We buy equipment for our region's public hospitals, whose cleaners cannot wipe every surface between patients.
We need a self-driving robot that disinfects empty rooms with ultraviolet light. The tender is for 300 a year.

1. Light of 254 nm, all round the robot. The source spans at least 0.8 to 1.4 m above the floor.
2. Supply on board: 24 V. Rated load: 1,750 W in all with the lamps lit. Two hours of light per charge.
3. At most 1,050 mm long, 750 mm wide, 1,900 mm high and 160 kg.
4. It climbs 5% ramps, crosses 12 mm thresholds and travels at 1.2 m/s or more.
5. It stops before it touches anyone, and has an emergency stop within reach. The lamps start only from outside the room, at least 8 s after the command, go out if anyone enters, and never burn over 30 minutes.
6. It charges unattended within 8 hours at our docks, which press on two contacts, one 51 mm above the other, with their middle 114 mm above the floor (24 V, 30 A). It also takes our hand-plugged 24 V, 10 A charger.
7. It carries and charges our 7 inch tablet, 188 x 108 mm.
8. Use is indoors and dry, IP20, with covers wiped daily.
9. Strapped down in a van, it bears 300 N sideways at its top, and shocks of 3 g.
10. One technician with hand tools changes lamps, fuses and batteries under a 2.3 m ceiling. Wearing parts must be obtainable for ten years from more than one source.
11. Price: at most €35,000 each. One-off tooling: at most €50,000 in all.
12. The maker will be a builder of special vehicles and equipment. It has welding, machining, sheet metal, assembly and electronics, and regular suppliers of castings, forgings, mouldings, extrusions, printed parts, springs, rubber, coatings and drives.

## Design

### What the power rating leaves for light
Computer, scanners, fans, contactors and light band take about 100 W. An inverter of 92% and ballasts of 94% turn the other 1,650 W into 1,650 x 0.92 x 0.94 = 1,427 W at the lamps. That is eight lamps of 180 W, to within 1%.

A turning panel of lamps would need a drive and sliding contacts, and would light one side at a time. I stand the eight lamps on a fixed 248 mm circle, 45 degrees apart. The tubes show between 680 and 1,584 mm above the floor. Behind them, eight polished aluminium channels close into a mirror column.

### A mast inside the ring
Posts outside the lamps would cast shadows, so one mast stands inside the mirrors. At 300 N on top, 1.07 m above its lower weld, it carries 321 N m. A 100 x 3 mm tube has a section modulus of 21,500 mm³, so the stress is 15 MPa. In 6061 aluminium it weighs 2.4 kg; steel of the same size would put 7 kg up high.

Four M6 screws at each end sit on a 64 mm radius. The worst takes 2 x 321 / (4 x 0.064) = 2.5 kN. Below, a splayed pedestal of 4 mm steel is screwed through the deck into the bay's side walls, so the 5 mm aluminium deck is only clamped in between.

### Drive wheels that stay on the floor
With the driven axle at the rear, the nose would swing wide in a small room. I put the two driven wheels amidships and a castor near each corner. Six rigid wheels would lift a driven one on any hump, and sprung castors would let the tower sway and the scan plane tilt. So the castors are rigid and the drive wheels ride on swing arms.

Each spring is compressed by 45.5 mm at 3.93 N/mm, which gives 179 N. Its lever about the pivot is 190 mm against the wheel's 120 mm, so the wheel gets 283 N, and about 327 N with the drive's own weight. Rubber buffers stop the wheel 15 mm up and 14 mm down, enough for a 12 mm threshold.

### Torque on the ramp and at the doorstep
At 140 kg, a 5% ramp takes 69 N, rolling at 2% takes 27 N and a start at 0.4 m/s² takes 56 N. That makes 152 N, or 4.8 N m at each 125 mm wheel. A 0.64 N m motor through a 15:1 reducer at 90% gives 8.6 N m rated and about 25 N m peak. At 3,450 rpm the robot runs at 1.5 m/s.

Two front castors that meet a 12 mm step together ask for about 260 N. The motors' rated push is 276 N, and the tyres need a grip of 0.4. The driven wheels' own climb is harder. The step meets each tyre 37 mm ahead of the axle and only 83 mm from the arm's pivot, so it bears 327 x 120 / 83 = 473 N. That asks for 473 x 0.037 = 17.5 N m each, within the peak, and at a crawl for a grip of about 0.7.

A wheel straight on the reducer's shaft would pass every knock to the reducer's bearings. A separate hub runs in two 6805 bearings, 19 mm apart, in the arm. If the two drive wheels ever carry the whole robot, each has 687 N, and the outer bearing 687 x 43 / 19 = 1,550 N. That is within its static rating of roughly 2.6 kN. A spring-applied brake on each motor holds the robot on a 5% ramp, with 30 N m at the wheel against 2.1.

### Energy one person can lift
Two hours at about 1,750 W need 3.5 kWh. One pack of that size would be too heavy to lift out by hand, so there are four of 24 V, 40 Ah and 7 kg: 3.84 kWh. Two stand one on the other in a well through deck and chassis, and two in trays on the deck. Straps over foam hold them; at 3 g each pack pulls with 206 N. Their touch-proof plugs come off without a tool.

### A steel base, covers without steel moulds
The mass limit allows a steel base, and weight down low helps against tipping. A 6 mm plate carries welded hangers, and a channel and walls of laser-cut, bent sheet. These need no moulds, and spares can be cut from the same files in ten years. The hangers are milled and reamed in line after welding, since heat moves them.

The swing arms are milled from 6061. A die for 600 a year would use up tooling money, and every bore would still need machining.

Injection moulds for the 600 mm wide hood and its companions would break the €50,000 limit. Hand-laid glass fibre needs cheap moulds but too much labour for the price. So the five covers are thermoformed in ASA, to a mean wall of 3 mm, and routed. This asks for draft, 3 to 5 degrees on the upright walls, and for rounded edges.

### Dark unless proved empty
Two safety scanners at opposite corners see 270 degrees each. They hang upside down, so that they look out through the 40 mm slot between the skirt and the covers above it. Depth cameras and ultrasonic sensors watch the way ahead and the front flanks.

Four motion sensors in the cap must all report an empty room. A broken lead reads as motion. They miss anyone who lies still, so presence sensors that pick up breathing, such as radar, must join them and be tested on a sleeper. The safety controller and a separate lamp board each time the 8 s and the 30 minutes, and either can open the lamp contactors. The hood's arming button only arms; the tablet starts the lamps from outside.

### Heat and leads
Inverter and ballasts lose 1,665 - 1,440 = 225 W. A fan behind 20 slots in the rear face draws it out; at an estimated 75 m³/h the air warms by 9 K. Two more fans blow into the electronics bay.

The motor, brake and encoder leads pass close to the arms' pivot axis, where they flex least. Lamp leads run under the lower lamp plate, and the cap's leads go up inside the mast.

### Lamps out sideways
A metre-long lamp drawn upward would hit a 2.3 m ceiling. With cap, retaining ring and upper cushion off, lamp and sleeve are lifted 50 mm and leave sideways through a mouth in the upper plate.

Assembly runs upward: welded chassis, drives and castors, skirt, bay, deck, batteries, pedestal, mast, mirrors, hood, glass, cap, rear cover. The rear cover slides off after two screws and opens the way to every fuse and battery.

### Check against the brief
- **Light source:** met, 0.68 to 1.58 m for the 0.8 to 1.4 m asked, all round. Dose, and shadows under furniture, are to be measured.
- **Supply and load:** 24 V met. With the light band at full and the drives' contactors closed, the nameplates add up to 1,770 W, about 1% too much. So while the robot stands lit, the band dims to a tenth and those contactors open: 1,770 - 16 - 8 = 1,746 W. By nameplates that leaves 4 W for the presence sensors, too little to call it met. The total is to be measured with them on, as an inverter of 91% instead of 92% would already draw 18 W more. Over 1,750 W, a more efficient one is needed.
- **Two hours of light:** not shown. New packs give 3,840 / 1,750 = 2.19 h, but driving comes off that, and at 91% of their capacity it is 2 h. Larger packs are needed, unless the buyer counts new ones only.
- **Size and mass:** met, 930 x 740 x 1,710 mm and 140 kg, within 1,050 x 750 x 1,900 mm and 160 kg.
- **Speed and ramp:** met, 1.5 m/s against 1.2, and 5%. Threshold: travel suffices; the climb is to be tested, and if the tyres slip, it needs larger drive wheels.
- **People and lamp interlocks:** missed for a sleeper. Kind, number, fields and places of the presence sensors have to be worked out. Nothing yet proves that the tablet is outside; a code to scan at the door must be added. The rest is provided; stopping distance and response to be tested. A stop button on the nose alone would be a walk away for someone behind, and fan and batteries leave no depth for a switch at the rear. So one more sits on each flank of the hood, 0.46 m from the robot's tail and in series with the first. On the rear cover, each would need a plug for taking the cover off. All three are 0.51 to 0.54 m up and must rise to the 0.6 m that ISO 13850 advises.
- **Charging:** contacts as asked, 51 mm apart about 114 mm up. 160 Ah / 30 A = 5.3 h plus the taper, within 8 h; to be tested at a dock. The buyer must still give its end voltage, which has to suit the packs. The hand charger has its own socket and takes about 16 h.
- **Tablet:** carried in a tray. It charges by a magnetic contact, whose other half comes in the box and is fitted to the tablet; to be tested.
- **IP20 and wiping:** to be tested, as is the ASA's ageing under 254 nm; if it cracks, hood and cap need a coating.
- **Van loads:** at 300 N the mast's 15 MPa and the screws' 2.5 kN hold on paper, against about 115 MPa beside the welds and 11.6 kN for an M6 of class 8.8. The 3 g are still to be added; cap, pedestal, straps and walls are to be tested.
- **Service:** lamps met. Fuses to be tested: those on the deck lie behind the pedestal's left leg, and a hand has only about 40 mm between leg and battery. Batteries to be tested: they leave rearward under the hood's tail, with little room over the trays' lips, and the middle two only after the outer ones. If hand or pack sticks, the fuse block must move or the lips shrink. The inverter is the weak spot: the hood above it would pass the sleeves by only 4 mm, so all the glass must come out first.
- **Ten years of spares:** motors, bearings, castors and lamps have standard faces; second sources are still to be named.
- **Price and tooling:** not shown until parts and moulds are priced. Thermoformed covers, laser-cut sheet and standard drives serve both.

One more trade-off is the narrow base. With both castors on one side turned inward, a steady push at the top can tip the robot, and the sprung wheels let it lean before that. Castors 203 mm off the middle would do with a width of 660 mm, but about 1,373 x 0.165 / 1.71 = 130 N would be enough. So they stand 243 mm out, and chassis and skirt reach out with them, to 740 mm in width: 1,373 x 0.205 / 1.71 = 165 N. The buyer must name the push it has to bear unstrapped, and a tip test must show whether steel has to be added low down as well.

### Still blind to a sleeper
The presence sensors are not in the model that follows. They hold up its release, and so do the door code, the tip test and the stop buttons' height.

design.py (build123d, millimetres) builds the pieces and their assembly, and ends with product, the parts list, where each made piece names the folder of its shop programs. Part 1 of 4:

FILE: design.py
"""UV-C disinfection robot: a lamp tower on a platform with two sprung drive wheels and four castors.

x is forward, y left, z up; the origin is on the floor under the middle of the drive axle.
"""

from functools import cache
from math import asin, atan2, cos, degrees, hypot, radians, sin, tan

from build123d import *


def sind(angle):
    return sin(radians(angle))


def cosd(angle):
    return cos(radians(angle))


def tand(angle):
    return tan(radians(angle))


def grid(x, y):
    """The corners of a rectangle about the origin."""
    return [(i * x / 2, j * y / 2) for i in (-1, 1) for j in (-1, 1)]


def pair(x, y):
    return [(x, -y), (x, y)]


def ring(radius, angles):
    return [(radius * cosd(a), radius * sind(a)) for a in angles]


def spots(places, points, z=0):
    """A place at each of the points, z above each of the places."""
    return [at * Pos(x, y, z) for at in places for x, y in points]


def sloped(x, z, angle):
    """The plane through (x, 0, z) that falls toward the front."""
    return Plane((x, 0, z), x_dir=(cosd(angle), 0, -sind(angle)), z_dir=(sind(angle), 0, cosd(angle)))


def facing(x, y, z, heading):
    """A place whose z axis lies level and points along the heading, and whose y axis points up."""
    return Plane((x, y, z), x_dir=(-sind(heading), cosd(heading), 0), z_dir=(cosd(heading), sind(heading), 0)).location


FLIP = Rot(180, 0, 0)
CLEAR = {3: 3.4, 4: 4.5, 5: 5.5, 6: 6.6}  # ISO 273 medium clearance holes
PITCH = {3: 0.5, 4: 0.7, 5: 0.8, 6: 1, 8: 1.25, 16: 1.5, 22: 1}
CLINCH = {4: (5.4, 7.9, 2), 5: (6.4, 8.7, 2), 6: (8.7, 11, 4)}  # self-clinching nuts: hole, body, height
NUT = {4: (7, 3.2), 5: (8, 4.7), 8: (13, 6.8)}  # ISO 4032: flats, height
LEAD_IN, TIGHT, BEARING_TIGHT = 0.5, 0.02, 0.01  # chamfer at a fit; interference of a press fit, and of a k5 or N7 bearing seat
STUD_L, PILLAR_THREAD = {3: 5, 4: 5, 6: 6}, 8  # of the hexagon spacers, by thread

# Hood and rear cover
WALL = 3  # mean wall of the formed covers
SWELL = 0.15  # a formed sheet's free side stands up to this much proud under a fitting
TRIM = 10  # the formed sheet runs on this far past a trimmed rim
COVER_Z, BODY_HALF, DRAFT, EDGE_R = 216, 300, 5, 9
HOOD_NOSE, HOOD_TAIL = (476, 420, 240), (-272, 400, 255)  # x, end radius, corner radius, at the lower rim
SLOPE, HOOD_TOP_Z, BEVEL, CROWN_R = 10.5, 596, (56, 19), 30
HOOD_TOP = sloped(0, HOOD_TOP_Z, SLOPE)
TOWER_X, PLATFORM_Z, PLATFORM_D, PLATFORM_DRAFT = 22, 633, 304, 25
TRAY_X, TRAY_HALF, TRAY_DEPTH, TRAY_DRAFT = (230, 364), 110, 12, 20  # along the hood's top
SCOOP_X, SCOOP_HALF = 290, 146
TABLET_W, DIMPLE = 108, (16, 2)  # a 7 inch tablet, 188 x 108, lies against the tray's lower wall; its contact is sunk: radius and depth
BULGE_Z, BULGE_DRAFT, COVE_R = 328, 3, 5
FRONT_BULGE = [(40, 290, 10), (40, -10, 10), (466, -10, 10), (490, 314, 55)]
REAR_BULGE = [(100, -294, 10), (100, 100, 10), (-391, 100, 10), (-422, -322, 45)]
REAR_X, REAR_CORNER, REAR_TOP_Z = -397, 50, 550
REAR_OPENING = [(-160, 205, 120), (90, 205), (125, 269, 10), (300, 269)]  # the left half, under the hood
SEAM, SEAM_X, SEAM_Z, SEAM_LEAN, SEAM_R = 2, 69, 513, 22, 34
REAR_SLOPE = sloped(0, SEAM_Z, SLOPE).offset(-2 * SEAM)
BLOCK, BLOCK_HOLE_Y = (40, 228, 16), 241  # bonded blocks: length, inner face, height
HOOD_BLOCK_X, REAR_BLOCK_X, COVER_PIN_L, BLOCK_GROOVE = 190, 60, 10, (7, 1.5)  # groove: depth and lead-in
BLOCK_MOUTH, COVER_REST = (10, 15), (16, 28)  # the groove's flared ends: length and width; square bar and its length
VENT, VENT_GRID, EXHAUST_Z = (58, 8), (64, 12, 2, 10), 460  # slots in the rear face: size; pitches and numbers; height
SWITCH_Y, SWITCH_Z, HANDLE_WAY = 100, 275, 64  # the main switch's handle stands in the rear face
COVER_BRACKET, COVER_BRACKET_Y = (30, 48, 42), 235  # width, foot, height
COVER_BRACKET_FOOT, COVER_BRACKET_HOLE = [(26, 0), (40, 0)], 26
TOWER_OPENING, LUG_R, LUG_W, LUG_ANGLES = 288, 138, 20, [67.5 + 90 * k for k in range(4)]  # the hood lifts off over the tower

# Skirt, nose panel and light band
SKIRT_Z, LEDGE_Z, SKIRT_DRAFT = 58, 176, 3
SKIRT_PLAN = [(-426, 370, 65), (280, 325, 300), (420, 278, 10)]  # the left half
SKIRT_TIP, ARCH_X, ARCH_Z, ARCH_R = 345, 223, 149, 28
NOSE_BACK, NOSE_HALF, NOSE_PLAN = 372, 176, [(320, 215, 25), (408, 205, 25), (502, 0, 40)]
NOSE_ARCH = (160, 140, 25)  # half width below, height, radius
NOSE_FLAT = Plane((433, 0, 114), x_dir=(0, 1, 0), z_dir=(cosd(SKIRT_DRAFT), 0, sind(SKIRT_DRAFT)))
CHEEK = Plane((443, -52, 115), x_dir=(0, -1, 3), z_dir=(3, 3, 1))  # the right cheek; its x axis runs up the windows
CAMERA_WINDOWS, WINDOW_W = [(21, 40), (-22, 32)], 13  # middle and length
CONTACT, CONTACT_T, CONTACT_PITCH, CONTACT_STUD, CONTACT_FRAME = 24, 3, 51, 16, 32
INSULATOR, INSULATOR_THREAD = (13, 20), 8  # across flats and length
DOCK_W, DOCK_T, DOCK_REACH, DOCK_WAY = 56, 4, 38, 22  # bracket behind the contacts; it reaches so far under their middle
DOCK_HEEL, DOCK_FEET, DOCK_ACCESS = 370, pair(381, 18), 10
BAND_H, BAND_FOOT, BAND_T, BAND_GAP = 44, 20, 2, 25  # the gap is to the bay's wall
SIDE_BAND, END_BAND = (-278, 322, (-250, 0, 250)), (-160, 140, (-100, 100))  # from, to, screws
BAND_HOLE, PILLAR_H = 12, 12
BAND_PLUG, BAND_PLUG_Z = 16, 24  # a square plug closes each end of the front and rear bands; height of its screw

# Tower
LAMP_R, LAMP_ANGLES = 124, range(0, 360, 45)
LAMP_D, SOCKET_D, SOCKET_H, LAMP_CAP_H, LAMP_BASE, SOCKET_TAIL = 19, 25, 50, 48, 25, 22  # G10q four-pin lamp and holder
SLEEVE_D, SLEEVE_WALL, SPACER_Z, SPACER_H = 32, 1.5, 845, 8
SPACER_D = (SLEEVE_D - 2 * SLEEVE_WALL - 0.8, LAMP_D)  # free in the sleeve
CUSHION_D, CUSHION_T, CUSHION_COLLAR = 38, 4.5, (28, 8)  # collar: diameter and length
CUSHION_BORE, CUSHION_RIBS, CUSHION_PLAY = 24.3, (29.4, 2), 0.4  # 3% under the holder; over four ribs, and their width; in the upper plate
SLEEVE_L, LAMP_PLAY = 990, 3  # sleeves and lamps stand on their lower ends, with 3 mm of room above
CAP_D, CAP_Z, CAP_DRAFT, CAP_BEVEL = 302, 1622, 3, (28, 17)
CAP_TOP = sloped(0, 73, 7.5)  # above the cap's rim
PIR_D, PIR_RING, PIR_Z, PIR_ANGLES = 18, 24, 35, (52, 128, 232, 308)
SENSOR_DEPTH = 14
RANGER_D, RANGER_PITCH, RANGER_Z, RANGER_ANGLES = 7, 11, 42, (90, 270)
CAP_BLOCK_R, CAP_BLOCK, CAP_BLOCK_ANGLES = 134, (22, 26, 14), [22.5, 112.5, 202.5, 287.5]  # the last is set off, as a key
INSERT = (5, 8)  # heat-set insert M4: outside and length
MAST_D, MAST_WALL, MAST_SEAT, MAST_PLAY = 100, 3, 5, 0.3
FLANGE_AF, FLANGE_T, FLANGE_BORE = 144, 15, 80
FLANGE_BOLTS, FLANGE_DOWELS = ring(64, [22.5 + 90 * k for k in range(4)]), ring(64, (67.5, 247.5))
LAMP_PLATE_T, LOWER_PLATE_D, UPPER_PLATE_D, CABLE_WAY = 10, 296, 284, 50
SEAL_CORD, SEAL_REBATE = 3, 2.1  # a foam ring under the hood's opening is squeezed by 30%
HOOD_SCREWS, RETAINER_SCREWS, TOWER_EARTH = ring(LUG_R, LUG_ANGLES), ring(110, LUG_ANGLES), ring(110, [-22.5])
MAST_EARTH, EARTH_WAY = ring(60, [-22.5]), 22  # the mast's earth screw, and the way to it through lower plate and pedestal
NOTCH_R, NOTCH_W, CUSHION_MOUTH = 125, 30, 33  # notches for the hood's lugs and the cap's blocks; a sleeve passes the mouth
RETAINER, RETAINER_T = (100, 142), 3
DOWEL_D, DOWEL_L, DOWEL_SLIP, DOWEL_SLOT, SOCKET_THREAD = 6, 16, 6.03, (8, 6.1), 16
REFLECTOR_T, REFLECTOR_BACK, REFLECTOR_WING, REFLECTOR_ANGLE, REFLECTOR_SCREW = 0.8, 34, 21, 35, 10
REFLECTOR_PLAY = 2  # each way in its upper slot
FOOT_Z = PLATFORM_Z - WALL
LAMP_TOP = CAP_Z + LAMP_PLATE_T

# Chassis
CHASSIS_Z, CHASSIS_T = 155, 6
CHASSIS_TOP = CHASSIS_Z + CHASSIS_T
CHASSIS_PLAN = [(-365, -295, 20), (345, -292, 10), (345, -252, 5), (366, -245, 5), (421, -207, 5), (394, -172, 10),
                (394, 183, 10), (345, 232, 10), (345, 292, 10), (-365, 295, 20)]
SHEET, THIN, PEDESTAL_T = 3, 2, 4  # steel sheet
BAY_HALF, SIDE_WALL, END_WALL, WALL_FLANGE, WALL_HOLE = (345, 200), 560, 260, 35, 18
WALL_TAB, WALL_NOTCH = 36, 16
HATCH_X, HATCH, HATCH_WINDOW, HATCH_SCREWS = (-170, 170), (190, 106), (160, 90), [(-88, 0), (88, 0)]
TUB, TUB_Z, TUB_X = (250, 190), 55, (-210, 275)
TUB_FLANGE, TUB_SCREWS = 24, grid(180, 218)
DECK_Z, DECK_T = 347, 5
DECK_TOP = DECK_Z + DECK_T
DECK_PLAN = [(-368, 255, 25), (270, 255, 30), (400, 150, 30)]  # the left half
DECK_VENTS, DECK_VENT = pair(-105, 226) + pair(125, 226), (90, 30)
SIDE_DECK_SCREWS, END_DECK_SCREWS, PEDESTAL_SCREWS = (-255, 255), (-92, 92), (-110, 110)  # along each wall
PEDESTAL_L, PEDESTAL_NECK, PEDESTAL_HALF, PEDESTAL_TAPER = 260, 156, (80, 164), (165, 235)  # the taper runs between these heights on a leg
PEDESTAL_TOP = FOOT_Z - LAMP_PLATE_T
GUSSET_X, GUSSET_Z, GUSSET_HOLE = 72, 485, 70
GROMMET_D = 44  # hole
DECK_GROMMETS = [(-30, -60), (185, 85), (185, -85), (-25, 48)]
CHASSIS_EARTH, EARTH_LUG = (72, -70), (10, 1.5)  # lug: diameter and thickness
CONTROLLER_WINDOW, POLE_WAY = (150, 130), 20

# Wheels and suspension
WHEEL_D, WHEEL_W, TRACK, RIM_D = 125, 32, 445, 110
AXLE_Z = WHEEL_D / 2
CASTORS, CASTOR_TRAIL, CASTOR_TURN = [(290, -243), (290, 243), (-290, -243), (-290, 243)], 38, (17, 0, 0, 0)
CASTOR_HOLES, CASTOR_PLATE, CASTOR_HEAD = grid(60, 80), (76, 96, 4), (58, 129, 143)  # the usual 80 x 60 pattern; head: diameter, from, to
CASTOR_CAP = (26, 1)  # the cap over each end of a castor's axle: diameter, and width and depth of its seam
ARM_Y, ARM_T, ARM_BOSS_R, ARM_PIVOT_R = 168, 36, 37.5, 21
ARM_FILLET, ARM_CORNER, ARM_LIP, ARM_COUNTERBORE = 10, 3, (33, 2), (10, 6)
PIN_PLAY, PIN_GROOVE, PIN_END = 0.04, (12, 1.35), 3  # groove for a DIN 6799 clip
PIVOT_X, PIVOT_D, BUSH, PIVOT_PLAY = 120, 16, (18, 24, 12, 1.5), 0.25  # bush: outside, flange, length, flange thickness
TAIL_X, TAIL_HALF, HORN_X, HORN_HALF = -92, 8, 190, 14
SPRING_X, SPRING_D, SPRING_WIRE, SPRING_COILS, SPRING_FREE, SEAT_T = -70, 40, 3.5, 8, 124, 3  # 3.9 N/mm, 179 N as fitted
SEAT_BOSS, SEAT_SPIGOT, SEAT_HOLE = (32.5, 8), (10.04, 5.5), 10  # diameter and length
BUFFER_D, BUFFER_H, DROOP_X, DROOP_PILLAR = 25, 40, 177, 30
HANGER_T, HANGER_W, HANGER_R = 8, 70, 20
HANGER_SKIM, HANGER_TAB, TAB_PLAY = (1, 32), (24, 5.5), 0.4  # milled off the inner face: depth, and height over the pivot; tab: width and length
BEARING, BEARING_Z = (25, 37, 7), (8, 27)  # 6805-2RS with C3 clearance, as both rings are pressed
STOP_RING = (34, 4.9)  # between the reducer's pilot and the inner bearing: bore and length
PILOT_D, PILOT_L, PILOT_DEPTH, REDUCER_SCREWS = 40, 3, 4, ring(26, (45, 135, 225, 315))  # face of a size 60 planetary reducer
SHAFT_D, SHAFT_L, KEY, KEY_L, KEYWAY = 14, 35, 5, 25, 9.3  # DIN 6885 key 5 x 5
CIRCLIP, CIRCLIP_LUG = (23.9, 1.2, 29.9), 4.4  # DIN 471 for a 25 shaft: groove, thickness, outside; height of its lugs
HUB_FLANGE, HUB_PILOT, WHEEL_SCREWS = (64, 38, 45), (30, 51), ring(23, (0, 90, 180, 270))  # diameter and z along the axle
CLIP_PLAY, SPACER_PLAY, INNER_PLAY = 0.1, 0.2, 0.1  # of the circlip, and of the spacers in the arm and on the hub
HUB_END, HUB_SHOULDER, HUB_RECESS, HUB_ACCESS = 4.5, 28.5, 20, 9
RIM_WEB, RIM_DISH, TREAD_R = 10, (70, 90), 4
FRAME, REDUCER_L, MOTOR_L, BRAKE, ENCODER = 60, 55, 62, (56, 26), (36, 16)
MOTOR_SCREWS, BRAKE_SCREWS, ENCODER_SCREWS = ring(35, (45, 135, 225, 315)), ring(23, (60, 180, 300)), ring(23, (90, 270))
MOTOR_LEAD, MOTOR_LEAD_D, LEAD_GRIP = (135, 76, 138), 7, (22, 8, 13)  # where the lead levels out; grip: distance on, length, width
MOTOR_FLANGE_T, ROTOR_D, ROTOR_TAIL_D = 8, 11, 8
RATIO, MOTOR_TORQUE, MOTOR_PEAK, MOTOR_RPM, GEAR_EFFICIENCY = 15, 0.64, 1.9, 3450, 0.9  # N m
ARM_MID = ARM_Y + ARM_T / 2
WHEEL_MID = TRACK / 2 - ARM_Y
SPACER_L = BEARING_Z[1] - BEARING_Z[0] - BEARING[2]
HANGER_GAP = ARM_T + 2 * (BUSH[3] + PIVOT_PLAY)
PIN_GRIP = HANGER_GAP + 2 * (HANGER_T - HANGER_SKIM[0]) + 2.5  # the hangers' outer faces are as welded
SPRING_L = CHASSIS_Z - AXLE_Z - TAIL_HALF - 2 * SEAT_T
BUMP = degrees(asin((CHASSIS_Z - BUFFER_H - AXLE_Z - ARM_BOSS_R) / PIVOT_X))
DROOP_EDGE = (DROOP_X + BUFFER_D / 2 - PIVOT_X, CHASSIS_Z - DROOP_PILLAR - BUFFER_H - AXLE_Z)
DROOP = degrees(atan2(DROOP_EDGE[1], DROOP_EDGE[0]) - asin(HORN_HALF / hypot(*DROOP_EDGE)))

# Sensors and controls
SCANNER_REACH, SCANNER_Y, SCANNER_Z = 377, 240, 163
SCANNER_R, SCANNER_BACK, OPTICS_H, SCANNER_H, SCANNER_HOLES = 48, 50, 54, 150, grid(44, 50)
SCANNER_BRACKET, SCANNER_FOOT, SCANNER_PLUG = (70, 40, 140), pair(-74, 22), 18  # bracket: width, foot, top
CAMERA, CAMERA_HOLES = (90, 25, 25), [(-22.5, 0), (22.5, 0)]
CAMERA_TURN, CAMERA_BACK = 19, (4, 9)  # from its cheek toward the way ahead; its face lies so far inboard of and behind the windows
CARRIER_PLAN = [(368, 22, 5), (404, 22, 5), (420, 53), (430, 48), (421, 29, 3)]  # the left half
CARRIER_WING, CARRIER_FEET = (32, 24, 140), pair(385, 13)  # wing: width, foot, top
SONAR, SONAR_X, SONAR_Z, SONAR_EYE = (44, 24, 12), 378, 105, (16, 22)  # eyes: diameter and pitch
SONAR_HOLES, AERIAL = pair(0, 17), (40, 15)
USB_SOCKET, USB_WAY = (8.4, 2.6, 6.2), (22, 14, 4)  # USB-C; the window behind it passes an overmould of 16 x 8, angled at the cameras
BUTTON_HOLE, BUTTON_D, BUTTON_NUT = 22.5, 27, (28, 4)  # IEC 60947-5-1 22 mm mounting
BUTTON_PANEL, BUTTON_Z, BUTTON_PITCH = (68, 32, 133, 214), 194, 32  # width, shelf, bottom, top
PANEL_CHEEK = (22, 20)  # the apron's sides are turned back under the chassis: length and height
HOOD_BUTTONS, BUTTON_DEPTH, STOP_DEPTH = pair(336, 138), 30, 45
STOP_D, STOP_DISC, STOP_TRAVEL = 28, 50, 4
SIDE_STOP = (30, 536)  # x and height of the stop buttons on the hood's flanks
STOP_FLUTES = (8, 6, 1.5)  # the grip of the head, which is twisted to release it: number, diameter and depth
PANEL_SCREWS, CHARGE_SCREWS = pair(15, 22), pair(-21, 10)
CHARGE_BRACKET = (42, 34)  # width and foot
LED_STRIP, LED_Z = (4, 10), 198

# Electrics
BATTERY, BATTERY_PITCH, BATTERY_X = (210, 140, 160), 146, -257
BATTERY_POLES, POLE_Z = (35, -35), 140  # plus and minus
POLE_D, POLE_L, POLE_BEAD = 12, 12, (0.4, 7, 9)  # the plastic shroud round each pole; its bead: height, from, to
POLE_PLUG, POLE_BOOT = (16, 26), (12, 19, 16)  # the angled plug: diameter and length; its boot: diameter, place and length
BATTERY_DATA = [(57, 115), (57, 145)]  # two sockets of the protection board's data line: y and z
PAD, PAD_T, PAD_CORNER, PAD_X = (40, 130), 3, 5, (-70, 70)
STRAP_W, STRAP_FOOT, STRAP_LIP, TRAY_LIP, TRAY_PLAY = 44, 22, (14, 14), 25, 0.8  # strap's lip: height, and its end to the leg
TRAY_SIDE, TRAY_RELIEF = 120, 4  # length of a tray's inner lip, and how far the end lips stop short of it
FOAM_T, STRAP_GAP = 6, 4  # the foam under a strap is squeezed by a third
FOOT_T, FOOT_L, PLUG, PLUG_H = 3, 14, 12, 6  # flanges and sockets of the bought units
# Units and boards: length, width, height, and their sockets along and across
COMPUTER, ROUTER, SAFETY = (160, 100, 52, 6, 2), (110, 85, 28, 3, 2), (130, 70, 70, 7, 2)
CONTROLLER, INVERTER, BALLAST = (110, 120, 28, 3, 3), (290, 165, 85, 8, 1), (220, 66, 42, 4, 1)
CONTACTOR, RESISTOR, DIODES, SPEAKER = (48, 46, 52, 3, 1), (50, 16, 16, 2, 1), (80, 34, 30, 4, 1), (66, 66, 28, 1, 1)
FUSE_BLOCK, BRANCH_BLOCK, BUSBAR, HOOD_PLUGS = (128, 56, 24, 7, 1), (74, 56, 24, 4, 1), (130, 24, 18, 9, 1), (112, 24, 18, 7, 1)
EARTH_BAR = (72, 14, 10, 4, 1)
MAIN_SWITCH, HANDLE = (72, 60, 48), (52, 15, 12)  # handle: diameter, height, width of its grip
SWITCH_BOSS, BOSS_PLAY, SWITCH_BARRIER = (66, 32, 9), 1, (3, 20)  # the insulating boss that lines the wall's slot; the rib between the studs
SWITCH_STUDS, SWITCH_STUD = [(-17, 0), (17, 0)], (8, 14)  # thread and length
LUG_PALM, LUG_BARREL = (16, 2.5), (10, 17, 26)  # angled lug for 25 mm2: width and thickness; barrel: diameter, place and height
BOARD_T, BOARD_PILLAR, BOARD_MARGIN, BOARD_HOLE, BOARD_CORNER = 1.6, 10, 5, 3.2, 3
POWER_BOARD, LAMP_BOARD, CAP_BOARD = (160, 90, BOARD_T, 9, 2), (140, 90, BOARD_T, 7, 2), (90, 70, BOARD_T, 5, 2)
FAN, FAN_T, FAN_HOLES, FAN_OPENING, FAN_Z, FILTER_T, GUARD_T = 120, 25, grid(105, 105), 110, 274, 6, 2  # 120 mm fan
EXHAUST_GAP, FAN_TOES, TOE_NOTCH = 4, pair(-328, 40), (52, 14)  # the exhaust fan's gap to the rear cover, and its bracket's feet


def stop_plane(inset=0):
    """The middle of the bevel at the hood's nose, inset under the outer face."""
    rim, top = HOOD_NOSE[0] - inset / cosd(DRAFT), HOOD_TOP_Z - inset / cosd(SLOPE)
    x = (rim - (top - COVER_Z) * tand(DRAFT)) / (1 - tand(DRAFT) * tand(SLOPE))
    wide, high = narrowed(BEVEL, inset)
    corner = Vector(x, 0, top - x * tand(SLOPE))
    upper, lower = corner + Vector(-cosd(SLOPE), 0, sind(SLOPE)) * wide, corner + Vector(sind(DRAFT), 0, -cosd(DRAFT)) * high
    return Plane((upper + lower) / 2, x_dir=lower - upper, z_dir=(lower - upper).cross(Vector(0, 1, 0)))


def narrowed(bevel, inset):
    """The legs of a bevel on a surface that lies inset under the outer one."""
    wide, high = bevel
    scale_by = 1 - inset * (wide + high - hypot(wide, high)) / (wide * high)
    return wide * scale_by, high * scale_by


def cap_radius(z, inset=0):
    return CAP_D / 2 - inset - z * tand(CAP_DRAFT)


def foot_holes(size):
    """A bought unit has a flange at each end; a narrow one has one screw in each."""
    return grid(size[0] + FOOT_L, size[1] / 2) if size[1] > 60 else [(side * (size[0] + FOOT_L) / 2, 0) for side in (-1, 1)]


def port_grid(size):
    """A unit's sockets, row by row; a board's stand along its long edges, between the screws."""
    length, width, height, along, across = size
    span, pitch = (length - 20, width - 16) if height == BOARD_T else (length, width / across)
    return [((i - (along - 1) / 2) * span / along, (j - (across - 1) / 2) * pitch) for j in range(across) for i in range(along)]


def board_holes(size):
    """A long board has a fifth screw in its middle."""
    return grid(size[0] - 2 * BOARD_MARGIN, size[1] - 2 * BOARD_MARGIN) + [(0, 0)] * (size[0] > 150)


def strap_holes(half):
    return grid(STRAP_W - 20, 2 * (half + STRAP_FOOT - 10))


# Places
CENTRE = Pos(TOWER_X, 0, 0)
HALVES = [CENTRE, CENTRE * Rot(0, 0, 180)]
SIDE_WALLS = [at * Pos(0, -BAY_HALF[1], CHASSIS_TOP) for at in HALVES]
END_WALLS = [at * Pos(BAY_HALF[0], 0, CHASSIS_TOP) * Rot(0, 0, 90) for at in HALVES]
WALL_H = DECK_Z - CHASSIS_TOP
TUBS = [Pos(x, 0, TUB_Z) for x in TUB_X]
HANGERS = [facing(PIVOT_X, side * ARM_MID + way * HANGER_GAP / 2, AXLE_Z, 90 * way) for side in (1, -1) for way in (1, -1)]
DECK_NUTS = (spots(SIDE_WALLS, [(x, WALL_HOLE) for x in SIDE_DECK_SCREWS], WALL_H)
             + spots(END_WALLS, [(x, WALL_HOLE) for x in END_DECK_SCREWS], WALL_H))
PEDESTAL_NUTS = spots(SIDE_WALLS, [(x, WALL_HOLE) for x in PEDESTAL_SCREWS], WALL_H)
DRIVES = [Pos(0, side * ARM_Y, AXLE_Z) * Rot(-90 * side, 0, 0) for side in (1, -1)]  # left, right; z points outward
MOTORS = [at * Pos(0, 0, -REDUCER_L) for at in DRIVES]
BRAKES = [at * Pos(0, 0, -MOTOR_L) for at in MOTORS]
ENCODERS = [at * Pos(0, 0, -BRAKE[1]) for at in BRAKES]
MOTOR_PLUG, BRAKE_PLUG, ENCODER_PLUG = [Pos(d / 2 + PLUG_H, 0, -length / 2) * Rot(0, 90, 0) for d, length in ((FRAME, MOTOR_L), BRAKE, ENCODER)]
WHEELS = [at * Pos(0, 0, WHEEL_MID) for at in DRIVES]
BEARINGS = [at * Pos(0, 0, z) for at in DRIVES for z in BEARING_Z]
BEARING_SPACERS = [at * Pos(0, 0, BEARING_Z[0] + BEARING[2]) for at in DRIVES]
CIRCLIPS, STOP_RINGS = [[at * Pos(0, 0, BEARING_Z[0] - size[1]) for at in DRIVES] for size in (CIRCLIP, STOP_RING)]
BUSHES = [at * Pos(PIVOT_X, 0, z) * turn for at in DRIVES for z, turn in ((0, FLIP), (ARM_T, Rot()))]
PINS = [at * Pos(PIVOT_X, 0, ARM_T / 2) for at in DRIVES]
PIN_CLIPS = [at * turn * Pos(0, 0, PIN_GRIP / 2) for at in PINS for turn in (FLIP, Rot())]
SPRING_SEATS = [Pos(SPRING_X, side * ARM_MID, z) * turn for side in (1, -1) for z, turn in ((AXLE_Z + TAIL_HALF, Rot()), (CHASSIS_Z, FLIP))]
SPRINGS = [at * Pos(0, 0, SEAT_T) for at in SPRING_SEATS[::2]]
DROOP_PILLARS = [Pos(DROOP_X, side * ARM_MID, CHASSIS_Z) * FLIP for side in (1, -1)]
BUFFERS = [Pos(0, side * ARM_MID, CHASSIS_Z) * FLIP for side in (1, -1)] + [at * Pos(0, 0, DROOP_PILLAR) for at in DROOP_PILLARS]
CASTOR_MOUNTS = [Pos(x, y, 0) for x, y in CASTORS]
CASTOR_FORKS = [at * Rot(0, 0, turn) for at, turn in zip(CASTOR_MOUNTS, CASTOR_TURN)]
CASTOR_WHEELS = [at * Pos(-CASTOR_TRAIL, 0, AXLE_Z) * Rot(-90, 0, 0) for at in CASTOR_FORKS]
SIDE_BANDS = [at * Pos(0, -BAND_GAP, LEDGE_Z - CHASSIS_TOP) for at in SIDE_WALLS]
END_BANDS = [at * Pos(0, -BAND_GAP, LEDGE_Z - CHASSIS_TOP) for at in END_WALLS]
BAND_HOLES = spots(SIDE_BANDS, [(x, BAND_HOLE) for x in SIDE_BAND[2]]) + spots(END_BANDS, [(x, BAND_HOLE) for x in END_BAND[2]])
PLUG_SPOTS = [(END_BAND[0] + BAND_PLUG / 2, 0), (END_BAND[1] - BAND_PLUG / 2, 0)]
BAND_PLUGS, PLUG_FACE = spots(END_BANDS, PLUG_SPOTS), facing(0, 0, BAND_PLUG_Z, 270)
SCANNERS = [at * Pos(SCANNER_REACH, SCANNER_Y, SCANNER_Z) * Rot(0, 0, 45) for at in HALVES]
SCANNER_FACE = facing(-SCANNER_BACK, 0, (OPTICS_H + SCANNER_H) / 2, 180)
SCANNER_FEET = spots(SCANNERS, SCANNER_FOOT, CHASSIS_TOP + SHEET - SCANNER_Z)
PANEL_AT, CHARGE_AT = Pos(380, -206, CHASSIS_TOP) * Rot(0, 0, -55), Pos(-345, 225, CHASSIS_TOP) * Rot(0, 0, 135)
PANEL_FACE = facing(0, 0, BUTTON_Z - CHASSIS_TOP, 0)
CHARGE_SOCKET = CHARGE_AT * PANEL_FACE
PANEL_BUTTONS = spots([PANEL_AT * PANEL_FACE], [(-BUTTON_PITCH / 2, 0), (BUTTON_PITCH / 2, 0)])
TOP_BUTTONS = spots([HOOD_TOP.location], HOOD_BUTTONS)
TABLET_CONTACT = HOOD_TOP.location * Pos(TRAY_X[1] - TRAY_DEPTH * tand(TRAY_DRAFT) - TABLET_W + BUTTON_D / 2, 0, -TRAY_DEPTH - DIMPLE[1])
STOP_AT = stop_plane().offset(SWELL).location
STOP_WALL = -stop_plane().to_local_coords(stop_plane(WALL).origin).Z + SWELL + 0.2  # the nut's rim meets the curved wall
SIDE_STOPS = [Pos(SIDE_STOP[0], side * BODY_HALF, COVER_Z) * Rot(side * DRAFT, 0, 0) * facing(0, 0, 0, 90 * side)
              * Pos(0, (SIDE_STOP[1] - COVER_Z) / cosd(DRAFT)) for side in (-1, 1)]  # right, left
STOPS = [STOP_AT, *SIDE_STOPS]
CHEEKS = [CHEEK, Plane(Vector(CHEEK.origin.X, -CHEEK.origin.Y, CHEEK.origin.Z), x_dir=(0, 1, 3), z_dir=(3, -3, 1))]
CAMERAS = [cheek.location * Rot(0, 0, turn) * Pos(0, -CAMERA_BACK[0], -CAMERA_BACK[1]) * Rot(-CAMERA_TURN, 0, 0) * Pos(0, 0, -CAMERA[2])
           for cheek, turn in zip(CHEEKS, (0, 180))]
SONARS = [facing(SONAR_X, side * TUB[1] / 2, SONAR_Z, 90 * side) for side in (-1, 1)]
CONTACTS = spots([NOSE_FLAT.location], pair(0, CONTACT_PITCH / 2), SWELL)
CONTACT_NUTS = [at * Pos(0, 0, -WALL - SWELL) * FLIP for at in CONTACTS]
INSULATORS = spots(CONTACT_NUTS, [(0, 0)], NUT[5][1])
DOCK_FACE = NOSE_FLAT.offset(-WALL - NUT[5][1] - INSULATOR[1])
BATTERY_Z = TUB_Z + SHEET + PAD_T
BATTERIES = [Pos(TUB_X[0], 0, BATTERY_Z), Pos(BATTERY_X, -BATTERY_PITCH, DECK_TOP + THIN + PAD_T),  # in the tub; right
             Pos(TUB_X[0], 0, BATTERY_Z + BATTERY[2] + PAD_T), Pos(BATTERY_X, BATTERY_PITCH, DECK_TOP + THIN + PAD_T)]  # on the first; left
SHORT_HALF, LONG_HALF = [reach + TRAY_PLAY + THIN for reach in (BATTERY[0] / 2, BATTERY_PITCH + BATTERY[1] / 2)]  # outside of a strap's legs
TRAYS = [Pos(BATTERY_X, 0, DECK_TOP) * Rot(0, 0, turn) for turn in (180, 0)]
SHORT_STRAP_AT, LONG_STRAP_AT = Pos(TUB_X[0], 0, DECK_TOP) * Rot(0, 0, 90), Pos(BATTERY_X, 0, DECK_TOP + THIN)
COMPUTER_AT, ROUTER_AT, SAFETY_AT = Pos(15, 128, CHASSIS_TOP), Pos(205, 120, CHASSIS_TOP), Pos(-25, -130, CHASSIS_TOP)
SPEAKER_AT, CONTROLLER_AT = Pos(125, -122, CHASSIS_TOP), Pos(255, 0, TUB_Z + SHEET)
BRANCHES_AT, DIODES_AT = Pos(-193, 140, CHASSIS_TOP), Pos(-10, 10, CHASSIS_TOP) * Rot(0, 0, 90)
LEAD_AIM = Vector(port_grid(CONTROLLER)[-1]) + CONTROLLER_AT.position - Vector(MOTOR_LEAD)
LEAD_GRIPS = [Pos(MOTOR_LEAD[0], side * MOTOR_LEAD[1], MOTOR_LEAD[2]) * Rot(0, 0, side * degrees(atan2(LEAD_AIM.Y, LEAD_AIM.X))) * Pos(LEAD_GRIP[0], 0, 0)
              for side in (1, -1)]
CONTACTORS = ([Pos(x, 0, CHASSIS_TOP) * Rot(0, 0, 90) for x in (65, 140)]  # two for the drives
              + [Pos(x, 60, DECK_TOP) * Rot(0, 0, 90) for x in (55, 125)])  # two for the lamps
RESISTORS = [Pos(103, 0, CHASSIS_TOP) * Rot(0, 0, 90), Pos(90, 60, DECK_TOP) * Rot(0, 0, 90)]
FUSES_AT, BUSBAR_AT, HOOD_PLUGS_AT = Pos(-56, 108, DECK_TOP), Pos(-62, -110, DECK_TOP), Pos(10, -214, DECK_TOP)
INVERTER_AT, EARTH_BAR_AT = [Pos(x, 0, DECK_TOP) * Rot(0, 0, 90) for x in (302, 185)]
SWITCH_AT = facing(TOWER_X - BAY_HALF[0], SWITCH_Y, SWITCH_Z, 180) * Rot(0, 0, 90)
SWITCH_LUGS = [SWITCH_AT * Pos(x, y, -SWITCH_BOSS[2]) * FLIP * Rot(0, 0, 180 * (x < 0)) for x, y in SWITCH_STUDS]  # the barrels point apart
SWITCH_NUTS = spots(SWITCH_LUGS, [(0, 0)], LUG_PALM[1])
PLUS_PLUGS, MINUS_PLUGS = [[at * facing(BATTERY[0] / 2, y, POLE_Z, 0) * Rot(0, 0, 180 * (k % 2)) for k, at in enumerate(BATTERIES)]
                           for y in BATTERY_POLES]  # the leads leave the middle packs upward and the outer ones downward
CHASSIS_UNITS = [(COMPUTER_AT, COMPUTER), (ROUTER_AT, ROUTER), (SAFETY_AT, SAFETY), (SPEAKER_AT, SPEAKER), (BRANCHES_AT, BRANCH_BLOCK),
                 (DIODES_AT, DIODES), (RESISTORS[0], RESISTOR), *[(at, CONTACTOR) for at in CONTACTORS[:2]]]
DECK_UNITS = [(FUSES_AT, FUSE_BLOCK), (BUSBAR_AT, BUSBAR), (INVERTER_AT, INVERTER), (HOOD_PLUGS_AT, HOOD_PLUGS), (RESISTORS[1], RESISTOR),
              *[(at, CONTACTOR) for at in CONTACTORS[2:]], (EARTH_BAR_AT, EARTH_BAR)]
REAR_FACE = Pos(REAR_X, 0, COVER_Z) * Rot(0, DRAFT, 0) * facing(0, 0, 0, 180)  # the rear cover's outside; y runs up it
VENTS_AT, HANDLE_AT = [REAR_FACE * Pos(-y, (z - COVER_Z) / cosd(DRAFT)) for y, z in ((0, EXHAUST_Z), (SWITCH_Y, SWITCH_Z))]
EXHAUST = VENTS_AT * Pos(0, 0, -WALL - EXHAUST_GAP - FAN_T - SHEET) * Rot(0, 180, 0)  # on the front of the fan's bracket
FAN_FACE = facing(0, 0, FAN_Z - CHASSIS_TOP, 270)
FANS = [at * FAN_FACE for at in SIDE_WALLS]
FAN_GUARDS, HATCHES = spots(FANS, [(0, 0)], -SHEET - FAN_T - GUARD_T), spots(FANS, [(x, 0) for x in HATCH_X])
CAP_AT, RETAINER_AT = CENTRE * Pos(0, 0, CAP_Z), CENTRE * Pos(0, 0, LAMP_TOP)
POWER_BOARD_AT, LAMP_BOARD_AT = Pos(-190, -118, CHASSIS_TOP), Pos(85, -48, DECK_TOP)  # the power board lies behind the rear right hatch
CAP_BOARD_AT, AERIAL_AT = CAP_AT * CAP_TOP.offset(-WALL).location * FLIP, RETAINER_AT * Pos(-75, 0)  # the board hangs under the cap's crown
BOARDS = [(POWER_BOARD_AT, POWER_BOARD), (LAMP_BOARD_AT, LAMP_BOARD), (CAP_BOARD_AT, CAP_BOARD)]
ON_PILLARS = [at * Pos(0, 0, BOARD_PILLAR) for at, _ in BOARDS]
PEDESTAL_H = PEDESTAL_TOP - DECK_TOP
LEG_LEAN = degrees(atan2(PEDESTAL_HALF[1] - PEDESTAL_HALF[0], PEDESTAL_H - PEDESTAL_T))
LEGS = [Rot(0, 0, turn) * Pos(0, -PEDESTAL_HALF[1], PEDESTAL_T / 2) * Rot(90 - LEG_LEAN, 0, 0) * Pos(0, 0, PEDESTAL_T / 2) for turn in (0, 180)]
LEG_BALLASTS = spots(LEGS, [(0, 54), (0, 128)])
PEDESTAL_AT = CENTRE * Pos(0, 0, DECK_TOP)
BALLASTS = [PEDESTAL_AT * at for at in LEG_BALLASTS]
GUSSETS = [PEDESTAL_AT * facing(side * GUSSET_X - PEDESTAL_T / 2, 0, 0, 0) for side in (1, -1)]
FLANGES = [CENTRE * Pos(0, 0, FOOT_Z), CENTRE * Pos(0, 0, CAP_Z) * FLIP]
LAMPS = spots([CENTRE], ring(LAMP_R, LAMP_ANGLES))
REFLECTORS = [CENTRE * Rot(0, 0, a) * Pos(FLANGE_AF / 2, 0, 0) for a in LAMP_ANGLES]
REFLECTOR_HOLES = [facing(REFLECTOR_T, 0, z, 0) for z in (FOOT_Z + REFLECTOR_SCREW, CAP_Z - REFLECTOR_SCREW)]
PIRS = [facing(*ring(cap_radius(PIR_Z), [a])[0], PIR_Z, a) for a in PIR_ANGLES]
RANGERS = [facing(*ring(cap_radius(RANGER_Z), [a])[0], RANGER_Z, a) for a in RANGER_ANGLES]
BLOCKS = [Pos(x, side * BLOCK_HOLE_Y, DECK_TOP) * Rot(0, 0, 90 - 90 * side) for x in (HOOD_BLOCK_X, REAR_BLOCK_X) for side in (1, -1)]
COVER_PINS = spots(BLOCKS, [(0, 0)], -DECK_T)
COVER_BRACKETS = spots([Pos(0, 0, DECK_TOP)], pair(REAR_X + WALL / cosd(DRAFT) + (DECK_TOP - COVER_Z) * tand(DRAFT), COVER_BRACKET_Y))
COVER_FACE = Rot(0, DRAFT, 0) * facing(0, 0, COVER_BRACKET_HOLE, 180)  # on a bracket, against the rear wall
BRACKET_TOP = COVER_BRACKET[2] / cosd(DRAFT) + SHEET / 2 * tand(DRAFT)  # along the rear wall
COVER_RESTS = [at * COVER_FACE * Pos(0, BRACKET_TOP - COVER_BRACKET_HOLE, -0.1) for at in COVER_BRACKETS]
CAP_BLOCKS = [CAP_AT * Rot(0, 0, a) * Pos(CAP_BLOCK_R, 0, LAMP_PLATE_T) for a in CAP_BLOCK_ANGLES]
HOLDERS, SPACERS = [[at * Pos(0, 0, z) for at in LAMPS] for z in (FOOT_Z, SPACER_Z)]
MOTION_SENSORS, RANGE_SENSORS = [[CAP_AT * at for at in places] for places in (PIRS, RANGERS)]
CUSHIONS = HOLDERS + [at * Pos(0, 0, LAMP_TOP) * FLIP for at in LAMPS]
LED_STRIPS = [at * Pos(0, 0, LED_Z - CHASSIS_TOP) for at in SIDE_WALLS + END_WALLS]
PADS = spots(BATTERIES, [(x, 0) for x in PAD_X], -PAD_T)
FOAMS = [at * Pos(0, 0, BATTERY[2] + STRAP_GAP - FOAM_T) * Rot(0, 0, turn) for at, turn in zip(BATTERIES[1:], (0, 90, 0))]
EARTHS = [Pos(*CHASSIS_EARTH, CHASSIS_TOP), CENTRE * Pos(*TOWER_EARTH[0], PEDESTAL_TOP) * FLIP, CENTRE * Pos(*MAST_EARTH[0], FOOT_Z) * FLIP]
GROMMETS = spots([Pos(0, 0, DECK_TOP)], DECK_GROMMETS)
RING_NUTS = ([at * Pos(0, 0, -WALL) * FLIP for at in (*TOP_BUTTONS, TABLET_CONTACT)] + [STOP_AT * Pos(0, 0, -STOP_WALL) * FLIP]
             + [at * Pos(0, 0, -THIN) * FLIP for at in (*PANEL_BUTTONS, CHARGE_SOCKET)]
             + [at * Pos(0, 0, -WALL) * FLIP for at in SIDE_STOPS])

# Screws, each at the face that its head bears on
CASTOR_BOLTS = [at * FLIP for at in spots(CASTOR_MOUNTS, CASTOR_HOLES, CHASSIS_Z - CASTOR_PLATE[2])]
REDUCER_BOLTS, WHEEL_BOLTS = spots(DRIVES, REDUCER_SCREWS, ARM_T - ARM_COUNTERBORE[1]), spots(DRIVES, WHEEL_SCREWS, HUB_FLANGE[2] + RIM_WEB)
MOTOR_BOLTS = [at * FLIP for at in spots(MOTORS, MOTOR_SCREWS, -MOTOR_FLANGE_T)]
BRAKE_BOLTS = [at * FLIP for at in spots(BRAKES, BRAKE_SCREWS, -BRAKE[1])]
ENCODER_BOLTS = [at * FLIP for at in spots(ENCODERS, ENCODER_SCREWS, -FOOT_T)]
CAMERA_BOLTS = [at * FLIP for at in spots(CAMERAS, CAMERA_HOLES, -SHEET)]
CARRIER_BOLTS = [Pos(x, y, TUB_Z) * FLIP for x, y in CARRIER_FEET]
SCANNER_BOLTS = spots([at * SCANNER_FACE for at in SCANNERS], SCANNER_HOLES, SHEET)
BRACKET_BOLTS = spots([PANEL_AT], PANEL_SCREWS, THIN) + spots([CHARGE_AT], CHARGE_SCREWS, THIN)
STRAP_BOLTS = spots([SHORT_STRAP_AT], strap_holes(SHORT_HALF), THIN) + spots([LONG_STRAP_AT], strap_holes(LONG_HALF), THIN)
CHASSIS_BOLTS, DECK_BOLTS, CONTROLLER_BOLTS, BALLAST_BOLTS = [
    [hole for at, size in units for hole in spots([at], foot_holes(size), FOOT_T)]
    for units in (CHASSIS_UNITS, DECK_UNITS, [(CONTROLLER_AT, CONTROLLER)], [(at, BALLAST) for at in BALLASTS])]
POWER_PILLARS, LAMP_PILLARS, CAP_PILLARS = [spots([at], board_holes(size)) for at, size in BOARDS]
BOARD_PILLARS = POWER_PILLARS + LAMP_PILLARS
SWITCH_BOLTS, SONAR_BOLTS = spots([SWITCH_AT], foot_holes(MAIN_SWITCH), FOOT_T), spots(SONARS, SONAR_HOLES, FOOT_T)
FAN_BOLTS, EXHAUST_BOLTS = spots(FANS, FAN_HOLES, FILTER_T), [at * FLIP for at in spots([EXHAUST], FAN_HOLES, -SHEET - FAN_T)]
FAN_NUTS = [at * FLIP for at in spots(FAN_GUARDS, FAN_HOLES)] + spots([EXHAUST], FAN_HOLES, GUARD_T)
TOE_BOLTS = spots([Pos()], FAN_TOES, DECK_TOP + SHEET)
HATCH_BOLTS = spots(HATCHES, HATCH_SCREWS, THIN)
TUB_BOLTS = [at * FLIP for at in spots(TUBS[:1], TUB_SCREWS, CHASSIS_Z - TUB_Z - SHEET)]
CONTROLLER_CLINCHES = [Pos(at.position.X, at.position.Y, TUB_Z) * FLIP for at in CONTROLLER_BOLTS]
CARRIER_CLINCHES = [Pos(x, y, TUB_Z + 2 * SHEET) for x, y in CARRIER_FEET]
COVER_BOLTS = spots([at * COVER_FACE for at in COVER_BRACKETS], [(0, 0)], WALL + SWELL)
COVER_CLINCHES = [at * COVER_FACE * Pos(0, 0, -SHEET) * FLIP for at in COVER_BRACKETS]
COVER_BRACKET_BOLTS = spots(COVER_BRACKETS, COVER_BRACKET_FOOT, SHEET)
MAST_BOLTS, MAST_DOWELS = spots(FLANGES, FLANGE_BOLTS, FLANGE_T), spots(FLANGES, FLANGE_DOWELS, -DOWEL_L / 2)
REFLECTOR_BOLTS = [at * hole for at in REFLECTORS for hole in REFLECTOR_HOLES]
HOOD_BOLTS, RETAINER_BOLTS = spots([CENTRE], HOOD_SCREWS, PLATFORM_Z), spots([CENTRE], RETAINER_SCREWS, LAMP_TOP + RETAINER_T)
DECK_CLINCHES, PEDESTAL_CLINCHES = [[at * Pos(0, 0, -SHEET) * FLIP for at in nuts] for nuts in (DECK_NUTS, PEDESTAL_NUTS)]
DECK_SCREWS, PEDESTAL_BOLTS = spots(DECK_NUTS, [(0, 0)], DECK_T), spots(PEDESTAL_NUTS, [(0, 0)], DECK_T + PEDESTAL_T)
MAST_CLINCHES = [at * FLIP for at in spots([CENTRE], FLANGE_BOLTS, PEDESTAL_TOP - PEDESTAL_T)]
SKIRT_PILLARS, BAND_BOLTS = spots(BAND_HOLES, [(0, 0)], -WALL - PILLAR_H), spots(BAND_HOLES, [(0, 0)], BAND_T)
CONTACT_STUDS = [at * Pos(0, 0, CONTACT_T) * FLIP for at in CONTACTS]
INSULATOR_BOLTS, DOCK_BOLTS = spots(INSULATORS, [(0, 0)], INSULATOR[1] + DOCK_T), spots([Pos()], DOCK_FEET, CHASSIS_TOP + DOCK_T)
PLUG_BOLTS = [at * PLUG_FACE for at in BAND_PLUGS]
BOARD_BOLTS, EARTH_BOLTS = spots(BOARD_PILLARS + CAP_PILLARS, [(0, 0)], BOARD_PILLAR + BOARD_T), spots(EARTHS, [(0, 0)], EARTH_LUG[1])
CAP_INSERTS, CAP_BOLTS = [[at * Pos(0, 0, z) * FLIP for at in CAP_BLOCKS] for z in (0, -LAMP_PLATE_T)]


# Sketches and selections that several pieces use

def in_plan(places):
    """The places as seen from above."""
    return [(at.position.X, at.position.Y) for at in places]


def holes(points, diameter):
    """Round holes in the sketch that is being drawn."""
    with Locations(*points):
        Circle(diameter / 2, mode=Mode.SUBTRACT)


def mirrored(half):
    return half + [(x, -y, *r) for x, y, *r in reversed(half) if y]


def outline(corners, inset=0):
    """A polygon whose corners are (x, y) or (x, y, radius)."""
    if sum(a[0] * b[1] - a[1] * b[0] for a, b in zip(corners, corners[1:] + corners[:1])) < 0:
        corners = corners[::-1]
    with BuildSketch() as plan:
        Polygon(*[corner[:2] for corner in corners], align=None)
        for x, y, *radius in corners:
            if radius:
                fillet(plan.vertices().sort_by_distance((x, y, 0))[0], radius[0])
        if inset:
            offset(amount=-inset)
    return plan.sketch


def folded(line, thickness, radius=None):
    """The section of a bent sheet about its middle line; the inside radius is one thickness unless given."""
    points = [Vector(p) for p in line]
    ways = [(b - a).normalized() for a, b in zip(points, points[1:])]
    sides = []
    for side in (1, -1):
        edge = []
        for point, before, after in zip(points, ways[:1] + ways, ways + ways[-1:]):
            mitre = (before + after).rotate(Axis.Z, 90) / (1 + before.dot(after))
            corner, turn = point + mitre * side * thickness / 2, before.cross(after).Z * side
            edge.append((corner.X, corner.Y, (radius or thickness) + thickness * (turn < 0)) if turn else (corner.X, corner.Y))
        sides += edge[::side]
    return outline(sides)


def oval(inset):
    """The hood's plan: an end arc and two corner arcs at nose and tail, with straight sides between."""
    with BuildSketch() as plan:
        with BuildLine():
            ends = []
            for way, (x, radius, corner) in ((1, HOOD_NOSE), (-1, HOOD_TAIL)):
                sweep, ahead = degrees(asin((BODY_HALF - corner) / (radius - corner))), 90 - 90 * way
                CenterArc((x - way * radius, 0), radius - inset, ahead - sweep, 2 * sweep)
                ends.append(x - way * radius + way * (radius - corner) * cosd(sweep))
                for side in (1, -1):
                    CenterArc((ends[-1], side * way * (BODY_HALF - corner)), corner - inset, ahead + side * sweep, side * (90 - sweep))
            for side in (1, -1):
                Line(*[(x, side * (BODY_HALF - inset)) for x in ends])
        make_face()
    return plan.sketch


def edges_on(part, plane, within=0.01):
    return [e for e in part.edges() if all(abs(plane.to_local_coords(e @ t).Z) < within for t in (0, 0.5, 1))]

def drafted(corners, rim, top, draft, edge, inset):
    """A block with draft and a round top edge, whose plan holds at the height of its rim."""
    with BuildPart() as block:
        extrude(Plane.XY.offset(rim - TRIM) * outline(corners, inset / cosd(draft) - TRIM * tand(draft)), top - inset - rim + TRIM, taper=draft)
        fillet(edges_on(block.part, Plane.XY.offset(top - inset)), edge - inset)
    return block.part


def revolved(profile, axis=Axis.Z):
    """A round solid from its half section, (radius, z) or (radius, z, corner radius)."""
    with BuildPart() as piece:
        revolve(Plane.XZ * outline(profile), axis)
    return piece.part


def rod(diameter, start, end, mode=Mode.ADD):
    """A cylinder along z in the part that is being built."""
    with Locations((0, 0, (start + end) / 2)):
        Cylinder(diameter / 2, abs(end - start), mode=mode)


# Covers: each is its outer form less the same form one wall further in

def crease(body, bulge, both):
    """Where a bulge runs into the wall."""
    return [e for e in both.edges() if (e @ 0.5).Z > COVER_Z and max(solid.shell().distance_to(e @ 0.5) for solid in (body, bulge)) < 0.001]


def seam_profile(gap):
    """The side view of what the hood leaves to the rear cover."""
    foot, top = SEAM_X - gap / cosd(SEAM_LEAN), SEAM_Z - gap / cosd(SLOPE)
    rise = (top - COVER_Z - foot * tand(SLOPE)) / (1 + tand(SLOPE) * tand(SEAM_LEAN))
    back, low = REAR_X - 100, 3 * TRIM
    return outline([(foot - low * tand(SEAM_LEAN), COVER_Z - low), (foot + rise * tand(SEAM_LEAN), COVER_Z + rise, SEAM_R - gap),
                    (back, top - back * tand(SLOPE)), (back, COVER_Z - low)])


@cache
def hood_form(inset):
    top, (wide, high), (rear, front) = HOOD_TOP.offset(-inset), narrowed(BEVEL, inset), TRAY_X
    cone_h, foot_r = 110, PLATFORM_D / 2 - inset / cosd(PLATFORM_DRAFT)
    platform = revolved([(0, -cone_h), (foot_r + cone_h * tand(PLATFORM_DRAFT), -cone_h),
                         (foot_r + inset * tand(PLATFORM_DRAFT), -inset, EDGE_R - 1 - inset), (0, -inset)])
    tray = drafted(mirrored([(rear, SCOOP_HALF, 22), (SCOOP_X, SCOOP_HALF, 22), (SCOOP_X, TRAY_HALF, 10), (front, TRAY_HALF, 25)]),
                   0, TRAY_DEPTH, TRAY_DRAFT, 6, -inset)
    floor_r, flare = DIMPLE[0] + inset * tand(22.5), DIMPLE[1] + 1
    dimple = revolved([(0, -inset), (floor_r, -inset), (floor_r + flare, flare - inset), (0, flare - inset)])
    bulge = drafted(FRONT_BULGE, COVER_Z, BULGE_Z, BULGE_DRAFT, EDGE_R, inset)
    with BuildPart() as form:
        extrude(Plane.XY.offset(COVER_Z - TRIM) * oval(inset / cosd(DRAFT) - TRIM * tand(DRAFT)), 460, taper=DRAFT)
        split(bisect_by=top, keep=Keep.BOTTOM)
        crown = form.faces().sort_by(Axis.Z)[-1]
        chamfer(crown.edges(), wide, high, reference=crown)
        fillet(edges_on(form.part, top.offset(-high), 3), EDGE_R - inset)
        fillet(edges_on(form.part, top), CROWN_R - inset)
        add(CENTRE * Pos(0, 0, PLATFORM_Z) * Rot(0, 0, 180) * platform)
        fillet([e for e in edges_on(form.part, top) if e in form.edges(Select.LAST)], EDGE_R - 1 + inset)
        add(HOOD_TOP.location * FLIP * tray, mode=Mode.SUBTRACT)
        fillet([e for e in edges_on(form.part, top) if e in form.edges(Select.LAST)], 8 - inset)
        add(TABLET_CONTACT * dimple, mode=Mode.SUBTRACT)
        body = form.part
        add(bulge)
        fillet(crease(body, bulge, form.part), COVE_R + inset)
    return form.part


def tower_opening():
    """The platform is open round the lamps, but for four lugs between them."""
    radius = TOWER_OPENING / 2
    with BuildSketch() as opening:
        Circle(radius)
        with PolarLocations(radius, len(LUG_ANGLES), LUG_ANGLES[0]):
            SlotCenterToCenter(2 * (radius - LUG_R), LUG_W, mode=Mode.SUBTRACT)
        fillet([v for v in opening.vertices() if hypot(v.X, v.Y) > radius - 0.01 and abs(v.Y) > 1], 5)
    return opening.sketch


def make_hood():
    with BuildPart() as hood:
        add(hood_form(0))
        add(hood_form(WALL), mode=Mode.SUBTRACT)
        split(bisect_by=Plane.XY.offset(COVER_Z))
        extrude(Plane.XZ * seam_profile(0), 400, both=True, mode=Mode.SUBTRACT)
        with BuildSketch(Plane((TOWER_X, 0, PLATFORM_Z))):
            add(tower_opening())
            with Locations(*HOOD_SCREWS):
                Circle(CLEAR[5] / 2)
        extrude(amount=2 * WALL, both=True, mode=Mode.SUBTRACT)
        with Locations(*STOPS, TABLET_CONTACT, *TOP_BUTTONS):
            Cylinder(BUTTON_HOLE / 2, 4 * WALL, mode=Mode.SUBTRACT)
    return hood.part


@cache
def rear_form(inset):
    slope, deck = REAR_SLOPE.offset(-inset), Plane.XY.offset(REAR_TOP_Z - inset)
    plan = outline(mirrored([(REAR_X, BODY_HALF, REAR_CORNER), (260, BODY_HALF, REAR_CORNER)]), inset / cosd(DRAFT) - TRIM * tand(DRAFT))
    bulge = drafted(REAR_BULGE, COVER_Z, BULGE_Z, BULGE_DRAFT, EDGE_R, inset)
    with BuildPart() as form:
        extrude(Plane.XY.offset(COVER_Z - TRIM) * plan, REAR_TOP_Z - inset - COVER_Z + TRIM, taper=DRAFT)
        split(bisect_by=slope, keep=Keep.BOTTOM)
        fillet([e for e in edges_on(form.part, slope) if e in edges_on(form.part, deck)], 200 - inset)
        fillet(min(edges_on(form.part, deck), key=lambda e: e.center().X), EDGE_R - inset)  # runs all round
        body = form.part
        add(bulge)
        fillet(crease(body, bulge, form.part), COVE_R + inset)
    return form.part


def rear_opening():
    """What is cut from the rear cover's slope, where the hood hides it."""
    return outline(mirrored(REAR_OPENING))


def make_rear_cover():
    with BuildPart() as cover:
        add(rear_form(0))
        add(rear_form(WALL), mode=Mode.SUBTRACT)
        split(bisect_by=Plane.XY.offset(COVER_Z))
        extrude(Plane.XZ * seam_profile(SEAM), 400, both=True, mode=Mode.INTERSECT)
        extrude(REAR_SLOPE * rear_opening(), 4 * WALL, both=True, mode=Mode.SUBTRACT)
        with Locations(*COVER_BOLTS):
            Hole(CLEAR[6] / 2, 2 * WALL)  # oversize for M5, so that the seam can be set
        with BuildSketch(VENTS_AT):
            with GridLocations(*VENT_GRID):
                SlotOverall(*VENT)
        extrude(amount=2 * WALL, both=True, mode=Mode.SUBTRACT)
        with Locations(HANDLE_AT):
            Cylinder(HANDLE_WAY / 2, 4 * WALL, mode=Mode.SUBTRACT)
    return cover.part


def skirt_form(inset):
    return drafted(mirrored(SKIRT_PLAN), SKIRT_Z, LEDGE_Z, SKIRT_DRAFT, EDGE_R, inset)


def skirt_opening():
    """The ledge is open round the bay, the scanners and the charging socket."""
    with BuildSketch() as opening:
        with Locations((TOWER_X + 50, 0)):
            RectangleRounded(2 * (BAY_HALF[0] + 54), 2 * (BAY_HALF[1] + 4), 8)
        with Locations(*[Pos(0, 0, -SCANNER_Z) * at * Pos(-55, 0) for at in SCANNERS]):
            Rectangle(110, SCANNER_BRACKET[0] + 10)
        with Locations(*in_plan(SCANNERS[1:])):
            Circle(SCANNER_R + 2)
        with Locations(Pos(0, 0, -CHASSIS_TOP) * CHARGE_AT * Pos(-24, 0)):
            RectangleRounded(60, CHARGE_BRACKET[0] + 12, 8)
    return opening.sketch


def arch_profile():
    return outline([(ARCH_X, 0), (SKIRT_TIP + 50, 0), (SKIRT_TIP + 50, ARCH_Z), (ARCH_X, ARCH_Z, ARCH_R)])


def make_skirt():
    with BuildPart() as skirt:
        add(skirt_form(0))
        add(skirt_form(WALL), mode=Mode.SUBTRACT)
        split(bisect_by=Plane.XY.offset(SKIRT_Z))
        split(bisect_by=Plane.YZ.offset(SKIRT_TIP), keep=Keep.BOTTOM)
        extrude(Plane.XZ * arch_profile(), 400, both=True, mode=Mode.SUBTRACT)
        extrude(Plane.XY.offset(LEDGE_Z) * skirt_opening(), 4 * WALL, both=True, mode=Mode.SUBTRACT)
        with Locations(*[at for at in BAND_HOLES if at.position.X < SKIRT_TIP]):
            Hole(CLEAR[4] / 2, 2 * WALL)
    return skirt.part


@cache
def nose_form(inset):
    """A shallow prow with a recess: a flat for the dock's contacts between two cheeks for the cameras."""
    flat, ledge = NOSE_FLAT.offset(-inset), Plane.XY.offset(LEDGE_Z - inset)
    plan = outline(mirrored(NOSE_PLAN), inset / cosd(SKIRT_DRAFT) - TRIM * tand(SKIRT_DRAFT))
    with BuildPart() as recess:
        with Locations(flat):
            Box(500, 180, 100, align=(Align.CENTER, Align.CENTER, Align.MIN))
        for cheek in CHEEKS:
            split(bisect_by=cheek.offset(-inset))
        fillet([e for e in edges_on(recess.part, flat) if abs(e.tangent_at().Z) > 0.5], 5 + inset)
    with BuildPart() as form:
        extrude(Plane.XY.offset(SKIRT_Z - TRIM) * plan, LEDGE_Z - inset - SKIRT_Z + TRIM, taper=SKIRT_DRAFT)
        add(recess.part, mode=Mode.SUBTRACT)
        fillet([e for cheek in CHEEKS for e in edges_on(form.part, cheek.offset(-inset)) if e.bounding_box().min.X > NOSE_FLAT.origin.X + 15],
               11 - inset)
        fillet(edges_on(form.part, ledge), 7 - inset)
    return form.part


def nose_arch(side):
    half, top, radius = NOSE_ARCH
    return outline([(side * half, 0), (side * 250, 0), (side * 250, top), (side * half, top, radius)])
